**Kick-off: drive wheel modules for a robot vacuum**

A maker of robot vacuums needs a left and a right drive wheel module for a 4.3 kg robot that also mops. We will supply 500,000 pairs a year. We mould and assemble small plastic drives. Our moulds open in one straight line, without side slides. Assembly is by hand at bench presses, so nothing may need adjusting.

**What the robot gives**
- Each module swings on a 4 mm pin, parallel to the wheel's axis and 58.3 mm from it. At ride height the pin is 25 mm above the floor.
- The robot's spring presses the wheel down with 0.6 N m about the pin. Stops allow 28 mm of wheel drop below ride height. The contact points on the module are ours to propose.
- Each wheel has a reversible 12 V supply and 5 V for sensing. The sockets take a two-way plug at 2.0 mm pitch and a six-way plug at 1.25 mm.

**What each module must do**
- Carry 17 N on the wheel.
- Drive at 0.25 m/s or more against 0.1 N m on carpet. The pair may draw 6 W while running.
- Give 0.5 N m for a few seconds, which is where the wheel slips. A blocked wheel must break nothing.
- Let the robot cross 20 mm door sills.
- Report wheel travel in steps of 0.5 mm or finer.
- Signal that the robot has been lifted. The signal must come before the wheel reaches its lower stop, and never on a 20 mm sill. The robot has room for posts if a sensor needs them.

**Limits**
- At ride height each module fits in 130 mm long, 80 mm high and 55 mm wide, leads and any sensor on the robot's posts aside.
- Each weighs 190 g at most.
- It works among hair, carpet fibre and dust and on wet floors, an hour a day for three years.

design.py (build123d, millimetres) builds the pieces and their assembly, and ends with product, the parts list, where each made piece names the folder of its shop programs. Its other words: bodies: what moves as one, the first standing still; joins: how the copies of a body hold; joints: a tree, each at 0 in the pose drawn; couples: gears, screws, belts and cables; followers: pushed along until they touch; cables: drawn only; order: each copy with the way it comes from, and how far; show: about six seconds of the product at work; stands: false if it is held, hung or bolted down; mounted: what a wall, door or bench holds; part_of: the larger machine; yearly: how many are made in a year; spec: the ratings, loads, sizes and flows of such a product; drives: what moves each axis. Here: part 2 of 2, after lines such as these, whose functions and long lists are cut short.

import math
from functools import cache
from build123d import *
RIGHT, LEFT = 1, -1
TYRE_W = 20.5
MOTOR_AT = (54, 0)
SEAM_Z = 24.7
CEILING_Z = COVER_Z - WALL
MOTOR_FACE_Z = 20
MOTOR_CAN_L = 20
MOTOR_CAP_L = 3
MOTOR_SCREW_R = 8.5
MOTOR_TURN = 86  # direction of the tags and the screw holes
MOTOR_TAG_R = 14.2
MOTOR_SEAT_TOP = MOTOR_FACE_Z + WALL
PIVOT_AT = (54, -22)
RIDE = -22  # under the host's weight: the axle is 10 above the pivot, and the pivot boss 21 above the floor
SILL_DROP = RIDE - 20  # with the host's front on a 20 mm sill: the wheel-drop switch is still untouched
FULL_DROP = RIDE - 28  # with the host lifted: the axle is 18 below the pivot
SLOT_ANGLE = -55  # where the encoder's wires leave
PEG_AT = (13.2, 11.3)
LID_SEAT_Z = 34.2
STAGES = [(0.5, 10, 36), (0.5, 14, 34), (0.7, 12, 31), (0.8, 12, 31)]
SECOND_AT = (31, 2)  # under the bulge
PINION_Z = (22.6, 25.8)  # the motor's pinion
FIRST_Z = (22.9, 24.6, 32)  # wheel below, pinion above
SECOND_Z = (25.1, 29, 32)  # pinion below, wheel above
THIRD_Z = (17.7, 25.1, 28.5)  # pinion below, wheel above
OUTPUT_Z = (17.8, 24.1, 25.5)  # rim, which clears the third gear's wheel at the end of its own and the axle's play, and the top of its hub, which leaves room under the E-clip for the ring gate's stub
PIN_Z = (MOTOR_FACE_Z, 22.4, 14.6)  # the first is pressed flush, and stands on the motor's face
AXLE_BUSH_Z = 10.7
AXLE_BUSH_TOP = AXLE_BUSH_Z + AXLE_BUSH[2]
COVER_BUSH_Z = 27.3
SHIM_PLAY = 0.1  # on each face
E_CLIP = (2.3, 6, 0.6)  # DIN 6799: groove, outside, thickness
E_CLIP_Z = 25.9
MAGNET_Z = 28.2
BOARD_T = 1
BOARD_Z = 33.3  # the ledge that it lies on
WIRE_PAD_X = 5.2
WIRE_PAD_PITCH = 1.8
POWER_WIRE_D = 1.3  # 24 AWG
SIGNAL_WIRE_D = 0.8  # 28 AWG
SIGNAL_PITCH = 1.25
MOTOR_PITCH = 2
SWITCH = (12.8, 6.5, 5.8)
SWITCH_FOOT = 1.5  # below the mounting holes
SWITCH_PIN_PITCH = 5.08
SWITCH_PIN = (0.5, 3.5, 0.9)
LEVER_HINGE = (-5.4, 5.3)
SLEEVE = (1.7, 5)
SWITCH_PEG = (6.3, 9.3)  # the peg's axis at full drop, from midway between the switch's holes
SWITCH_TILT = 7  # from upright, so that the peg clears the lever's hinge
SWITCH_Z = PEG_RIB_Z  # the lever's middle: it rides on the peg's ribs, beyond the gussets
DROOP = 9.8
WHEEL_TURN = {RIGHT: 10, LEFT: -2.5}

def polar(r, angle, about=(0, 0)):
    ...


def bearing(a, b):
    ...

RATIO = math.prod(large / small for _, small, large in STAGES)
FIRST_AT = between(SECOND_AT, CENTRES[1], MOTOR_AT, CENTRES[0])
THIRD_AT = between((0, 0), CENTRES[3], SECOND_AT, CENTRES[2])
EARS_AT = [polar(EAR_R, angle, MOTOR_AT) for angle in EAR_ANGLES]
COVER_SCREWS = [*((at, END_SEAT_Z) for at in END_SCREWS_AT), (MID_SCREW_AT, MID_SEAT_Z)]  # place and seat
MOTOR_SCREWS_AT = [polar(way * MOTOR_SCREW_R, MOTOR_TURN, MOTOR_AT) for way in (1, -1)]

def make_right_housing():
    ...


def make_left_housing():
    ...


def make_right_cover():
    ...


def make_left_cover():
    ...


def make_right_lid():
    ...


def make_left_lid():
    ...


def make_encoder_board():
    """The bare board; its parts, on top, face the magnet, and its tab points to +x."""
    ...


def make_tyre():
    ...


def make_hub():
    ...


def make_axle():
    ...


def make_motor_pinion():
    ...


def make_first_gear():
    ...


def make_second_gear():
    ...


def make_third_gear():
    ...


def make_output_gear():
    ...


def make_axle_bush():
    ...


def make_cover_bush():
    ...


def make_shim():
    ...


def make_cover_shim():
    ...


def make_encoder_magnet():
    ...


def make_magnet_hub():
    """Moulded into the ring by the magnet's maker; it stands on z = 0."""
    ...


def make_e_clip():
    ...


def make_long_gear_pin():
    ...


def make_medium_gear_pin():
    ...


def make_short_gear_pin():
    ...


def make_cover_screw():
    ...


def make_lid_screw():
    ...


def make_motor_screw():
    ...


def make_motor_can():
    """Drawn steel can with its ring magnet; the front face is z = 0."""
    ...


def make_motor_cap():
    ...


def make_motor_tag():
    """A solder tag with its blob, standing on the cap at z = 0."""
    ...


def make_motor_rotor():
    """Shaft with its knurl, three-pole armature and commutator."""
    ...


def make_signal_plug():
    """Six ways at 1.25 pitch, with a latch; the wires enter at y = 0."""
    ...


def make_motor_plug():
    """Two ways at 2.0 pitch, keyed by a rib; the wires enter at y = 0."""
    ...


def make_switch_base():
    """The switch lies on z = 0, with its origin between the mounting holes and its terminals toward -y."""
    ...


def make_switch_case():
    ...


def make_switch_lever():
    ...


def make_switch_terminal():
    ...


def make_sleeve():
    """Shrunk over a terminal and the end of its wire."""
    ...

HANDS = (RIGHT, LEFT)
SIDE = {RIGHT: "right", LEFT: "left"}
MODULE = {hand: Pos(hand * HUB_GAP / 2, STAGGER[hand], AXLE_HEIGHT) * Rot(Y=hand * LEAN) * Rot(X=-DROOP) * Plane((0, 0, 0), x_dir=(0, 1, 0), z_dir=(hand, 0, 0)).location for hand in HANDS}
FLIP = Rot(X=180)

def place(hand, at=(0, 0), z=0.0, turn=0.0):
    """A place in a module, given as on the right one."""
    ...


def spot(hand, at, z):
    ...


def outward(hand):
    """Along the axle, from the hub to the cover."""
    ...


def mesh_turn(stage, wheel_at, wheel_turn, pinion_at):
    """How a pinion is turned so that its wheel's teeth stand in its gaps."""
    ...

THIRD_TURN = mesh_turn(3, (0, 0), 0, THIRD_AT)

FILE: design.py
SECOND_TURN = mesh_turn(2, THIRD_AT, THIRD_TURN, SECOND_AT)
FIRST_TURN = mesh_turn(1, SECOND_AT, SECOND_TURN, FIRST_AT)
PINION_TURN = mesh_turn(0, FIRST_AT, FIRST_TURN, MOTOR_AT)
TAG_Z = MOTOR_FACE_Z - MOTOR_CAN_L - MOTOR_CAP_L
SHIM_Z = AXLE_BUSH_TOP + SHIM_PLAY
COVER_SHIM_Z = E_CLIP_Z + E_CLIP[2] + SHIM_PLAY


def pointing(origin, along, across):
    """A plug's place: its length lies along one direction, its width near another."""
    return Plane(origin, x_dir=Vector(along).cross(Vector(across).cross(Vector(along))), z_dir=Vector(across).cross(Vector(along))).location


SIGNAL_PLUG_AT = {RIGHT: pointing((24.5, 32.2, 65), (0.85, 0, 0.5), (-0.1, -1, 0)), LEFT: pointing((-35.6, 67.4, 41.5), (0.55, 0.2, 0.8), (0.45, -0.9, 0))}
MOTOR_PLUG_AT = {RIGHT: pointing((40.8, 24, 68), (0.65, -0.15, -0.75), (0.2, 1, 0)), LEFT: pointing((-68.9, 2, 31), (-0.3, -0.93, -0.2), (1, -0.3, 0))}
PEG_DROPPED = polar(math.dist(PIVOT_AT, PEG_AT), bearing(PIVOT_AT, PEG_AT) - FULL_DROP, PIVOT_AT)
SWITCH_AT = {hand: place(hand, PEG_DROPPED, SWITCH_Z, DROOP - 90 - SWITCH_TILT) * (FLIP if hand == RIGHT else Location()) * Pos(-SWITCH_PEG[0], -SWITCH_PEG[1], -SWITCH[2] / 2) for hand in HANDS}
TERMINALS_X = (-SWITCH_PIN_PITCH, SWITCH_PIN_PITCH, 0)  # common, normally closed, normally open; the first two are wired


def terminal_place(hand, x):
    return SWITCH_AT[hand] * Pos(x, -SWITCH_FOOT, SWITCH[2] / 2)


# ---------------------------------------------------------------- leads

# Middle lines of the twisted pairs where they hang free
POWER_RUN = {RIGHT: [(4.5, 44.5, 17), (3.6, 40, 27), (4.5, 36.5, 39), (8.9, 33.3, 53), (14.5, 29, 64), (20.5, 26.3, 70), (26, 26, 72), (32.1, 24.9, 72.5), (36.8, 24.8, 71)],
             LEFT: [(-53.5, 48.5, 6), (-58.8, 41.7, 11), (-61.3, 33.4, 17), (-63.7, 23.3, 23), (-65.7, 14.6, 28), (-67.2, 7.5, 31)]}
SUPPLY_RUN = {RIGHT: [(6, 53, 5), (1, 47, 11), (-1.5, 43, 23), (-5.5, 45, 34), (-4.6, 42.6, 42), (1, 39, 48.5), (8.4, 36, 55.5), (14.5, 34.6, 60), (19.5, 34.6, 62.3)],
              LEFT: [(-52, 63, 14.5), (-54.2, 63.2, 21), (-54.2, 63.4, 28), (-49.7, 64.6, 34), (-44, 65.8, 36.6), (-40.2, 68, 38)]}
PULSE_RUN = {RIGHT: [(6, 49, 3), (1, 41.5, 10), (-3.6, 38.9, 22), (-2.7, 34, 35), (3, 29.5, 46), (9.5, 30, 54.5), (15.5, 31.6, 59.8), (19.5, 32, 62.3)],
             LEFT: [(-52.5, 60, 12.5), (-55, 61, 20), (-55.3, 61.4, 27.5), (-50.3, 62.6, 33.6), (-43.9, 63.9, 36.6), (-39, 65.8, 38)]}
SWITCH_RUN = {RIGHT: [(21, 27, 63.5), (23.5, 23.8, 65.8), (31, 22.5, 69), (39.7, 19.6, 70), (46.9, 15.3, 66), (50.2, 10, 58), (50.5, 6.2, 48), (50, 12, 32), (50.3, 26, 23), (51, 36, 19.5), (52, 40.5, 16), (53, 39, 12.8), (53.2, 35, 12)],
              LEFT: [(-38, 61.5, 40.5), (-37.4, 57.2, 45), (-33, 49.6, 50), (-26.5, 40.3, 53.5), (-20, 32.7, 58), (-11.8, 24.9, 60), (-1, 13.9, 55), (7.5, 3.3, 50), (12, -1.6, 46), (13.6, 1, 41), (12.6, 8, 34), (9.6, 17.4, 22), (5.6, 19.1, 15), (-3.9, 17.7, 7), (-12, 20, 4.5), (-24, 26, 4.5), (-40, 31.5, 7), (-49.5, 32, 11), (-53, 28, 12.5)]}
TWIST_PITCH = {POWER_WIRE_D: 14, SIGNAL_WIRE_D: 10}
CLIP_R = 19.5  # middle of the clip's channel
# Radius, angle and height about the motor's axis of the turn that the upper lead takes round the hook
HOOK_LOOP = [(19.2, 8, 3.6), (18.9, 3.5, 7.6), (18.8, 8, 11), (18.8, 17, 12), (18.8, 27, 10.6), (18.8, 31, 7.6), (19.4, 27.5, 4.6), (21, 18, 3.9), (21.5, 8, 5.2), (21.6, 3, 8.6), (21.8, 6, 13), (20.9, 8, 17.5), (19.2, 0, 21.8)]


def twisted(points, d, first, last):
    """Two wires twisted about a line; the first of them starts toward first and ends toward last."""
    line = Edge.make_spline([Vector(p) for p in points])
    steps = round(4 * line.length / TWIST_PITCH[d])
    frames, side = [], Vector(first)
    for k in range(steps + 1):
        ahead = line.tangent_at(k / steps)
        side = (side - ahead * side.dot(ahead)).normalized()
        frames.append((line.position_at(k / steps), side, ahead.cross(side)))
    rest = math.atan2(Vector(last).dot(frames[-1][2]), Vector(last).dot(frames[-1][1]))
    total = rest + 2 * math.pi * round(line.length / TWIST_PITCH[d] - rest / (2 * math.pi))
    offsets = [(u * math.cos(total * k / steps) + v * math.sin(total * k / steps)) * (d / 2 + 0.03) for k, (_, u, v) in enumerate(frames)]
    return [[frame[0] + offset * way for frame, offset in zip(frames, offsets)] for way in (1, -1)]


def wire(hand, d, colour, points, still=0):
    """A cable on the arm; its last few points may stay with the switch."""
    ways = [((points[min(k + 1, len(points) - 1)] - p).normalized() + (p - points[max(k - 1, 0)]).normalized() if 0 < k < len(points) - 1 else points[k + (k == 0)] - points[k - (k > 0)]).normalized() for k, p in enumerate(points)]
    bodies = [f"{SIDE[hand]} arm"] * (len(points) - still) + ["switches"] * still
    return {"d": d, "finish": f"{colour} plastic", "through": [[b, [round(v, 2) for v in p], [round(v, 3) for v in w]] for b, p, w in zip(bodies, points, ways)]}


def pair(hand, d, colours, starts, run, ends, still=0):
    halves = twisted(run, d, starts[0][-1] - starts[1][-1], ends[0][0] - ends[1][0])
    return [wire(hand, d, colour, [*start, *half, *end], still) for colour, start, half, end in zip(colours, starts, halves, ends)]


def round_motor(hand, *points):
    """Points given by radius, angle and height about the motor's axis."""
    return [spot(hand, polar(r, angle, MOTOR_AT), z) for r, angle, z in points]


def into(plug, x):
    return [(plug * Pos(x, y, 0)).position for y in (-1.2, 1.9)]


def harness(hand):
    # motor: the upper tag's wire is looped round the hook; the clip takes it on the right module, and the lower one on the left
    upper = round_motor(hand, (MOTOR_TAG_R, MOTOR_TURN - 7.3, TAG_Z - 0.8), (15.2, 62, TAG_Z - 0.8), (17.3, 42, -2), (19, 23, 0.8), *HOOK_LOOP)
    lower = round_motor(hand, (MOTOR_TAG_R, MOTOR_TURN - 180 + 7.3, TAG_Z - 0.8), (15.8, -76, TAG_Z - 0.8))
    if hand == RIGHT:
        upper += round_motor(hand, (19.2, -17, 24.6), (19.4, -34, 26), (CLIP_R, -48, 25), (CLIP_R, -53.5, 21), (CLIP_R, -53.5, 14), (CLIP_R, -53.5, 6), (19.5, -58, -2), (18, -80, -8))
        lower += round_motor(hand, (17.2, -66, -6.5), (17, -72, -10.5), (16.5, -88, -12))
    else:
        upper += round_motor(hand, (19, -20, 25), (19, -42, 27), (19, -64, 29), (20, -84, 32))
        lower += round_motor(hand, (18.3, -60, -1.8), (CLIP_R, -56, 2.5), (CLIP_R, -57, 7), (CLIP_R, -58, 14), (CLIP_R, -60, 21.5), (20.6, -70, 27.5), (21.5, -85, 32))
    cables = pair(hand, POWER_WIRE_D, ("red", "black")[::hand], (upper, lower), POWER_RUN[hand], [into(MOTOR_PLUG_AT[hand], -way * MOTOR_PITCH / 2) for way in (1, -1)])
    # encoder: from the board's pads out through the slot, under the lid's grip
    board = place(hand, MOTOR_AT, BOARD_Z + BOARD_T + SIGNAL_WIRE_D / 2 + 0.02, SLOT_ANGLE)
    for k, (colours, run) in enumerate(((("red", "purple"), SUPPLY_RUN[hand]), (("blue", "brown"), PULSE_RUN[hand]))):
        lanes = [1.5 - 2 * k - n for n in (0, 1)]
        starts = [[(board * Pos(x, lane * pitch, 0)).position for x, pitch in ((WIRE_PAD_X, WIRE_PAD_PITCH), (8.2, 1.1), (11, 1.1))] for lane in lanes]
        if hand == RIGHT:
            run = round_motor(hand, (14.5, SLOT_ANGLE + 4 - 9 * k, 34), (18.3, -57 - 6 * k, 29.5), *[(CLIP_R, -58.5 - 5.5 * k, z) for z in (22, 14, 6)], (20.5, -62 - 7 * k, -1.5)) + run
        cables += pair(hand, SIGNAL_WIRE_D, colours, starts, run, [into(SIGNAL_PLUG_AT[hand], (2 * k + n - 2.5) * SIGNAL_PITCH) for n in (0, 1)])
    # wheel-drop switch: from the signal plug to the common and the normally closed terminal
    starts = [into(SIGNAL_PLUG_AT[hand], n * SIGNAL_PITCH)[::-1] for n in (1.5, 2.5)]
    ends = [[(terminal_place(hand, x) * Pos(0, -y, 0)).position for y in (SLEEVE[1] + 1, SWITCH_PIN[1])] for x in TERMINALS_X[:2]]
    return cables + pair(hand, SIGNAL_WIRE_D, ("#1560bd", "#1560bd"), starts, SWITCH_RUN[hand], ends, still=2)


if __name__ == "__main__":
    tyre, hub, axle, board = make_tyre(), make_hub(), make_axle(), make_encoder_board()
    can, cap, tag, rotor = make_motor_can(), make_motor_cap(), make_motor_tag(), make_motor_rotor()
    cover_screw, motor_screw = make_cover_screw(), make_motor_screw()
    terminal, sleeve = make_switch_terminal(), make_sleeve()
    assembly = Compound(children=[
        place(RIGHT) * make_right_housing(),  # Right housing-1
        place(LEFT) * make_left_housing(),  # Left housing-1
        place(RIGHT) * make_right_cover(),  # Right cover-1
        place(LEFT) * make_left_cover(),  # Left cover-1
        place(RIGHT) * make_right_lid(),  # Right lid-1
        place(LEFT) * make_left_lid(),  # Left lid-1
        *[place(hand, MOTOR_AT, BOARD_Z + BOARD_T, SLOT_ANGLE) * FLIP * board for hand in HANDS],  # Encoder board
        *[MODULE[hand] * Rot(Z=WHEEL_TURN[hand]) * tyre for hand in HANDS],  # Tyre
        *[MODULE[hand] * Rot(Z=WHEEL_TURN[hand]) * hub for hand in HANDS],  # Hub
        *[place(hand) * axle for hand in HANDS],  # Axle
        *[place(hand, z=OUTPUT_Z[0]) * make_output_gear() for hand in HANDS],  # Output gear
        *[place(hand, THIRD_AT, THIRD_Z[2], THIRD_TURN) * FLIP * make_third_gear() for hand in HANDS],  # Third gear
        *[place(hand, SECOND_AT, SECOND_Z[2], SECOND_TURN) * FLIP * make_second_gear() for hand in HANDS],  # Second gear
        *[place(hand, FIRST_AT, FIRST_Z[0], FIRST_TURN) * make_first_gear() for hand in HANDS],  # First gear
        *[place(hand, MOTOR_AT, PINION_Z[1], PINION_TURN) * FLIP * make_motor_pinion() for hand in HANDS],  # Motor pinion
        *[place(hand, MOTOR_AT, MOTOR_FACE_Z, MOTOR_TURN) * can for hand in HANDS],  # Motor can
        *[place(hand, MOTOR_AT, MOTOR_FACE_Z, MOTOR_TURN) * cap for hand in HANDS],  # Motor cap
        *[place(hand, MOTOR_AT, TAG_Z, MOTOR_TURN) * Pos(way * MOTOR_TAG_R, 0, 0) * tag for hand in HANDS for way in (1, -1)],  # Motor tag
        *[place(hand, MOTOR_AT, MOTOR_FACE_Z) * rotor for hand in HANDS],  # Motor rotor
        *[place(hand, MOTOR_AT, MAGNET_Z) * make_encoder_magnet() for hand in HANDS],  # Encoder magnet
        *[place(hand, MOTOR_AT, PINION_Z[1]) * make_magnet_hub() for hand in HANDS],  # Magnet hub
        *[place(hand, FIRST_AT, PIN_Z[0]) * make_medium_gear_pin() for hand in HANDS],  # Medium gear pin
        *[place(hand, SECOND_AT, PIN_Z[1]) * make_short_gear_pin() for hand in HANDS],  # Short gear pin
        *[place(hand, THIRD_AT, PIN_Z[2]) * make_long_gear_pin() for hand in HANDS],  # Long gear pin
        *[place(hand, z=AXLE_BUSH_Z) * make_axle_bush() for hand in HANDS],  # Axle bush
        *[place(hand, z=COVER_BUSH_Z) * make_cover_bush() for hand in HANDS],  # Cover bush
        *[place(hand, z=SHIM_Z) * make_shim() for hand in HANDS],  # Shim
        *[place(hand, z=COVER_SHIM_Z) * make_cover_shim() for hand in HANDS],  # Cover shim
        *[place(hand, z=E_CLIP_Z + 0.02) * make_e_clip() for hand in HANDS],  # E-clip
        *[place(hand, at, MOTOR_SEAT_TOP) * motor_screw for hand in HANDS for at in MOTOR_SCREWS_AT],  # Motor screw
        *[place(hand, at, z) * cover_screw for hand in HANDS for at, z in COVER_SCREWS],  # Cover screw
        *[place(hand, at, LID_SEAT_Z) * make_lid_screw() for hand in HANDS for at in EARS_AT],  # Lid screw
        *[SIGNAL_PLUG_AT[hand] * make_signal_plug() for hand in HANDS],  # Signal plug
        *[MOTOR_PLUG_AT[hand] * make_motor_plug() for hand in HANDS],  # Motor plug
        *[SWITCH_AT[hand] * make_switch_base() for hand in HANDS],  # Switch base
        *[SWITCH_AT[hand] * make_switch_case() for hand in HANDS],  # Switch case
        *[SWITCH_AT[hand] * make_switch_lever() for hand in HANDS],  # Switch lever
        *[terminal_place(hand, x) * terminal for hand in HANDS for x in TERMINALS_X],  # Switch terminal
        *[terminal_place(hand, x) * sleeve for hand in HANDS for x in TERMINALS_X[:2]],  # Sleeve
    ])


# ---------------------------------------------------------------- the product


GEAR_PINS = ("Medium gear pin", "Short gear pin", "Long gear pin")


def copies(hand, piece, count=1):
    """Names of a module's copies of a piece; the right module has the low numbers."""
    if piece in ("housing", "cover", "lid"):
        return [f"{SIDE[hand].title()} {piece}-1"]
    return [f"{piece}-{k + 1 + count * (hand == LEFT)}" for k in range(count)]


def one(hand, piece):
    return copies(hand, piece)[0]


def bodies(hand):
    groups = {
        "arm": [("housing", 1), ("cover", 1), ("lid", 1), ("Encoder board", 1), ("Motor can", 1), ("Motor cap", 1), ("Motor tag", 2), *((pin, 1) for pin in GEAR_PINS),
                ("Axle bush", 1), ("Cover bush", 1), ("Motor screw", 2), ("Cover screw", 3), ("Lid screw", 2),
                ("Signal plug", 1), ("Motor plug", 1)],
        "wheel": [("Tyre", 1), ("Hub", 1), ("Axle", 1), ("Output gear", 1), ("Shim", 1), ("Cover shim", 1), ("E-clip", 1)],
        "third gear": [("Third gear", 1)],
        "second gear": [("Second gear", 1)],
        "first gear": [("First gear", 1)],
        "rotor": [("Motor rotor", 1), ("Motor pinion", 1), ("Encoder magnet", 1), ("Magnet hub", 1)],
        "switch lever": [("Switch lever", 1)],
    }
    return {f"{SIDE[hand]} {name}": [copy for piece in pieces for copy in copies(hand, *piece)] for name, pieces in groups.items()}


def joins(hand):
    pressed = [("Axle bush", "housing"), ("Cover bush", "cover"), *((pin, "housing") for pin in GEAR_PINS), ("Output gear", "Axle"), ("Motor pinion", "Motor rotor"), ("Magnet hub", "Motor rotor")]
    return [
        *[[one(hand, a), one(hand, b), "press"] for a, b in pressed],
        [one(hand, "Tyre"), one(hand, "Hub"), "press"],  # stretched over the rim and its lugs
        [one(hand, "Hub"), one(hand, "Axle"), "overmould"],
        [one(hand, "E-clip"), one(hand, "Axle"), "snap"],
        *[[sleeve, terminal, "crimp"] for sleeve, terminal in zip(copies(hand, "Sleeve", 2), copies(hand, "Switch terminal", 3))],  # shrunk on over the soldered wire
    ]


def joints(hand):
    side, axis = SIDE[hand], list(outward(hand) * -hand)  # positive turns drive the host toward its motors' end and raise the wheel
    turning = [("wheel", (0, 0), TYRE_W / 2), ("third gear", THIRD_AT, SEAM_Z), ("second gear", SECOND_AT, CEILING_Z), ("first gear", FIRST_AT, SEAM_Z), ("rotor", MOTOR_AT, MOTOR_FACE_Z)]
    return [
        {"name": f"{side} swing", "type": "hinge", "on": "switches", "moves": f"{side} arm", "at": list(spot(hand, PIVOT_AT, TYRE_W / 2)), "axis": axis, "range": [FULL_DROP, 0], "hosted": True, "holds_by": "load", "lifted": True},
        *[{"name": f"{side} {name}", "type": "hinge", "on": f"{side} arm", "moves": f"{side} {name}", "at": list(spot(hand, at, z)), "axis": axis} for name, at, z in turning],
        {"name": f"{side} switch", "type": "hinge", "on": "switches", "moves": f"{side} switch lever", "at": list((SWITCH_AT[hand] * Pos(*LEVER_HINGE, SWITCH[2] / 2)).position), "axis": list(-Plane(SWITCH_AT[hand]).z_dir), "range": [0, 10.5]},
    ]


def couples(hand):
    train = [("rotor", "Motor pinion"), ("first gear", "First gear"), ("second gear", "Second gear"), ("third gear", "Third gear"), ("wheel", "Output gear")]
    return [{"follows": f"{SIDE[hand]} {fast[0]}", "drive": f"{SIDE[hand]} {slow[0]}", "ratio": -large / small, "between": [one(hand, fast[1]), one(hand, slow[1])]}
            for (_, small, large), fast, slow in zip(STAGES, train, train[1:])][::-1]


def order(hand):
    side = SIDE[hand]

    def put(names, way=1, travel=20):
        return {"put": names, "from": list(outward(hand) * way), "travel": travel}

    wheel = [{"put": copies(hand, "Axle")}, put(copies(hand, "Hub"), -1), put(copies(hand, "Tyre"), 1, 35)]
    # pinion and magnet are pressed on with the shaft's tail on an anvil, so that the motor's bearings carry nothing
    motor = [{"put": [*copies(hand, "Motor can"), *copies(hand, "Motor cap"), *copies(hand, "Motor tag", 2), *copies(hand, "Motor rotor")]}, put(copies(hand, "Motor pinion"))]
    module = [
        {"put": copies(hand, "housing")},
        put([one(hand, piece) for piece in ("Axle bush", *GEAR_PINS)]),
        put([f"@{side} motor"], -1, 40),
        put(copies(hand, "Motor screw", 2)),
        put([f"@{side} wheel"], -1, 40),
        *[put(copies(hand, piece)) for piece in ("Shim", "Output gear")],
        {"put": copies(hand, "E-clip"), "path": [list(Plane(MODULE[hand]).x_dir * -6), list(outward(hand) * 15)]},
        *[put(copies(hand, piece)) for piece in ("Cover shim", "First gear", "Third gear", "Second gear")],
        put([*copies(hand, "Encoder magnet"), *copies(hand, "Magnet hub")]),
        put([f"@{side} cover"]),
        put(copies(hand, "Cover screw", 3)),
        *[put(copies(hand, piece)) for piece in ("Encoder board", "lid")],
        put(copies(hand, "Lid screw", 2)),
    ]
    return [
        {"group": f"{side} wheel", "steps": wheel},
        {"group": f"{side} motor", "steps": motor},
        {"group": f"{side} cover", "steps": [{"put": copies(hand, "cover")}, put(copies(hand, "Cover bush"), -1)]},
        {"group": f"{side} module", "steps": module},
        {"put": [*copies(hand, "Switch base"), *copies(hand, "Switch case"), *copies(hand, "Switch lever"), *copies(hand, "Switch terminal", 3)], "from": [0, 0, 1], "travel": 20},
        {"put": copies(hand, "Sleeve", 2), "from": list(-Plane(SWITCH_AT[hand]).y_dir), "travel": 8},
        {"put": [f"@{side} module"], "from": [0, 0, 1], "travel": 80},
        {"put": [*copies(hand, "Signal plug"), *copies(hand, "Motor plug")], "from": [0, 0, 1], "travel": 30},
    ]


MOTOR = "flat brushed DC motor 32 x 23 with a knurled 2 mm shaft, 12 V 3 W, 6000 rpm, stall 18 mN m at 1 A, with a PTC in its cap (holds 0.3 A, trips at 0.6 A)"
ENCODER_MAGNET = "encoder ring magnet 10 x 2.5 on an acetal hub for a 2 mm shaft, bonded ferrite, 8 poles on its face"
MICROSWITCH = "microswitch KW10 with a 13 mm lever, 12.8 x 5.8 x 6.5, 1 A"
MOTOR_TORQUE = (0.003, 0.018)  # N m, running and stalled
MOTOR_RPM = 4800  # under load
EFFICIENCY = 0.75
BLACK = "#1d1c1b plastic"

product = {
    "name": "Robot vacuum drive wheel modules, left and right",
    "yearly": 500000,
    "part_of": "robot vacuum cleaner",
    "stands": False,
    "mounted": [one(hand, "Switch base") for hand in HANDS],  # each sits on two posts of the host, where its arm's peg works it
    "pieces": {
        "Right housing": {"folder": "right_housing", "material": "PC-ABS", "finish": BLACK},
        "Left housing": {"folder": "left_housing", "material": "PC-ABS", "finish": BLACK},
        "Right cover": {"folder": "right_cover", "material": "PC-ABS", "finish": BLACK},
        "Left cover": {"folder": "left_cover", "material": "PC-ABS", "finish": BLACK},
        "Right lid": {"folder": "right_lid", "material": "PC-ABS", "finish": BLACK},
        "Left lid": {"folder": "left_lid", "material": "PC-ABS", "finish": BLACK},
        "Encoder board": {"folder": "encoder_board", "material": "FR4", "finish": "green plastic"},
        "Tyre": {"folder": "tyre", "material": "rubber NBR", "finish": "#76726c rubber"},
        "Hub": {"folder": "hub", "material": "ABS", "finish": "#3a342a plastic"},
        "Axle": {"folder": "axle", "material": "case-hardening steel 16MnCr5", "finish": "nickel"},
        "Output gear": {"folder": "output_gear", "material": "PA6-GF30", "finish": "#efe9d8 plastic"},
        "Third gear": {"folder": "third_gear", "material": "acetal (POM)", "finish": "white plastic"},

        "Second gear": {"folder": "second_gear", "material": "PA6-GF30", "finish": "#efe9d8 plastic"},
        "First gear": {"folder": "first_gear", "material": "acetal (POM)", "finish": "white plastic"},
        "Motor pinion": {"folder": "motor_pinion", "material": "brass C360", "finish": "brass"},
        "Motor can": {"bought": MOTOR, "material": "steel", "finish": "zinc steel", "grams": 36,
                      "threads": [{"male": False, "d": 2, "pitch": 0.4, "from": [way * MOTOR_SCREW_R, 0, 0], "to": [way * MOTOR_SCREW_R, 0, -3.2]} for way in (1, -1)]},
        "Motor cap": {"bought": MOTOR, "material": "PA6", "finish": "#d8ccae plastic", "grams": 3.5},
        "Motor tag": {"bought": MOTOR, "material": "brass", "finish": "tin", "grams": 0.07},
        "Motor rotor": {"bought": MOTOR, "material": "steel", "finish": "steel", "grams": 17},
        "Encoder magnet": {"bought": ENCODER_MAGNET, "material": "bonded ferrite", "finish": "#2b2b2e plastic", "grams": 0.58},
        "Magnet hub": {"bought": ENCODER_MAGNET, "material": "acetal (POM)", "finish": "white plastic", "grams": 0.13},
        "Long gear pin": {"bought": "hardened dowel pin 2 m6 x 16, steel, ISO 8734", "material": "hardened steel, 60 HRC", "finish": "ground steel", "grams": 0.39},
        "Medium gear pin": {"bought": "hardened dowel pin 2 m6 x 14, steel, ISO 8734", "material": "hardened steel, 60 HRC", "finish": "ground steel", "grams": 0.34},
        "Short gear pin": {"bought": "hardened dowel pin 2 m6 x 12, steel, ISO 8734", "material": "hardened steel, 60 HRC", "finish": "ground steel", "grams": 0.29},
        # both bushes are soaked in PAO, which has no esters to craze PC-ABS
        "Axle bush": {"bought": "sintered bronze bush 6 x 10 x 6", "material": "sintered bronze SINT-A50, oil-soaked", "finish": "bronze, brass-coloured", "grams": 1.99},
        "Cover bush": {"bought": "sintered bronze bush 3 x 6 x 4", "material": "sintered bronze SINT-A50, oil-soaked", "finish": "bronze, brass-coloured", "grams": 0.56},
        "Shim": {"bought": "shim ring 6 x 12 x 0.5, steel, DIN 988", "material": "steel strip, cold rolled", "finish": "steel", "grams": 0.333},
        "Cover shim": {"bought": "shim ring 3 x 6 x 0.5, steel, DIN 988", "material": "steel strip, cold rolled", "finish": "steel", "grams": 0.083},
        "E-clip": {"bought": "DIN6799 2.3"},
        "Motor screw": {"bought": "ISO7045 M2x4"},  # bought with a nylon locking patch on the thread
        "Cover screw": {"bought": "TAPPING 2.2x9.5", "finish": "blackened steel"},
        "Lid screw": {"bought": "TAPPING 2.2x13", "finish": "blackened steel"},
        "Signal plug": {"bought": "wire-to-board plug with latch and crimp contacts, 6 ways, 1.25 pitch, 1 A", "material": "PA6", "finish": "white plastic", "grams": 0.35},
        "Motor plug": {"bought": "wire-to-board plug with crimp contacts, 2 ways, 2.0 pitch, 2 A", "material": "PA6", "finish": "#2e2a26 plastic", "grams": 0.2},
        "Switch base": {"bought": MICROSWITCH, "material": "pbt", "finish": "#e6e0d0 plastic", "grams": 0.22},
        "Switch case": {"bought": MICROSWITCH, "material": "pbt", "finish": "black plastic", "grams": 0.23},
        "Switch lever": {"bought": MICROSWITCH, "material": "stainless steel 301", "finish": "stainless steel", "grams": 0.1},
        "Switch terminal": {"bought": MICROSWITCH, "material": "brass", "finish": "silver-plated", "grams": 0.013},
        "Sleeve": {"bought": "heat-shrink sleeve 2 x 5, polyolefin", "material": "polyolefin", "finish": "black rubber", "grams": 0.014},
    },
    "bodies": {"switches": [one(hand, "Switch base") for hand in HANDS], **bodies(RIGHT), **bodies(LEFT)},
    "joins": [*joins(RIGHT), *joins(LEFT)],
    "joints": [*joints(RIGHT), *joints(LEFT)],
    "couples": [*couples(RIGHT), *couples(LEFT)],
    "followers": [{"joint": f"{SIDE[hand]} switch", "between": [one(hand, "Switch lever"), one(hand, "cover")], "toward": -1} for hand in HANDS],  # the switch's own spring returns its lever
    "drives": [{"joint": f"{SIDE[hand]} wheel", "by": [one(hand, "Motor can"), one(hand, "Motor rotor")], "rated": round(MOTOR_TORQUE[0] * RATIO * EFFICIENCY, 2),
                "peak": round(MOTOR_TORQUE[1] * RATIO * EFFICIENCY, 2), "speed": round(MOTOR_RPM * 6 / RATIO), "brake": False} for hand in HANDS],
    # Each module's electrics; both rails come from the host's main board and its 14.4 V battery.
    #   Motor rail, 12 V, 0.2 A running and 1 A stalled: the host's H-bridge > motor plug (2 A) > red and black 24 AWG > the motor's tags.
    #   Logic rail, 5 V, 10 mA: signal plug ways 1 and 2 > red and purple 28 AWG > encoder board.
    #   Encoder channels A and B: encoder board > blue and brown 28 AWG > ways 3 and 4 > the host's counter.
    #   Wheel-drop switch: ways 5 and 6 > two blue 28 AWG > common and normally closed. It is closed while the host drives, on sills too.
    #     When the host is lifted, the peg opens it 3 mm before full drop; while either circuit is open, by a switch or a broken wire, the host cuts both H-bridges.
    #   Overload: the host reads the H-bridge's current, and cuts it after 5 s above 0.4 A (a slipping tyre draws 0.65 A) or when the pulses stop.
    #     Behind that, the motor's PTC holds 0.3 A for good: 0.21 N m at the wheel and 1.1 W in the winding, which warms the can by 25 K.
    #   There is no brake: the H-bridge shorts the motor. The fuse and the cells' protection are the host's.
    "cables": [*harness(RIGHT), *harness(LEFT)],
    "order": [*order(RIGHT), *order(LEFT)],
    "show": [
        {"move": {"right swing": RIDE, "left swing": RIDE}, "seconds": 0.7},  # to ride height
        {"move": {"right wheel": 240, "left wheel": 240}, "seconds": 1.1, "steady": True},  # straight ahead
        {"move": {"right wheel": 440, "left wheel": 440, "right swing": SILL_DROP, "left swing": SILL_DROP}, "seconds": 1},  # a sill lifts the host, and the wheels reach down
        {"move": {"right wheel": 640, "left wheel": 640, "right swing": RIDE, "left swing": RIDE}, "seconds": 1},  # and climb it
        {"move": {"right wheel": 880, "left wheel": 400}, "seconds": 1.3},  # turning on the spot
        {"move": {"right swing": FULL_DROP, "left swing": FULL_DROP}, "seconds": 1.1},  # the host is picked up: the pegs open the switches' contacts, and the wheels stand still
    ],
    "spec": {
        "grams": 334,
        "volts": 12,
        "watts": 6,
        "loads": [{"on": one(hand, "Tyre"), "newtons": 17, "way": [0, 0, 1]} for hand in HANDS] + [{"joint": f"{SIDE[hand]} wheel", "newton_metres": 0.5} for hand in HANDS],  # a 4.3 kg host; the tyre slips at that torque, which is a peak of seconds
    },
}
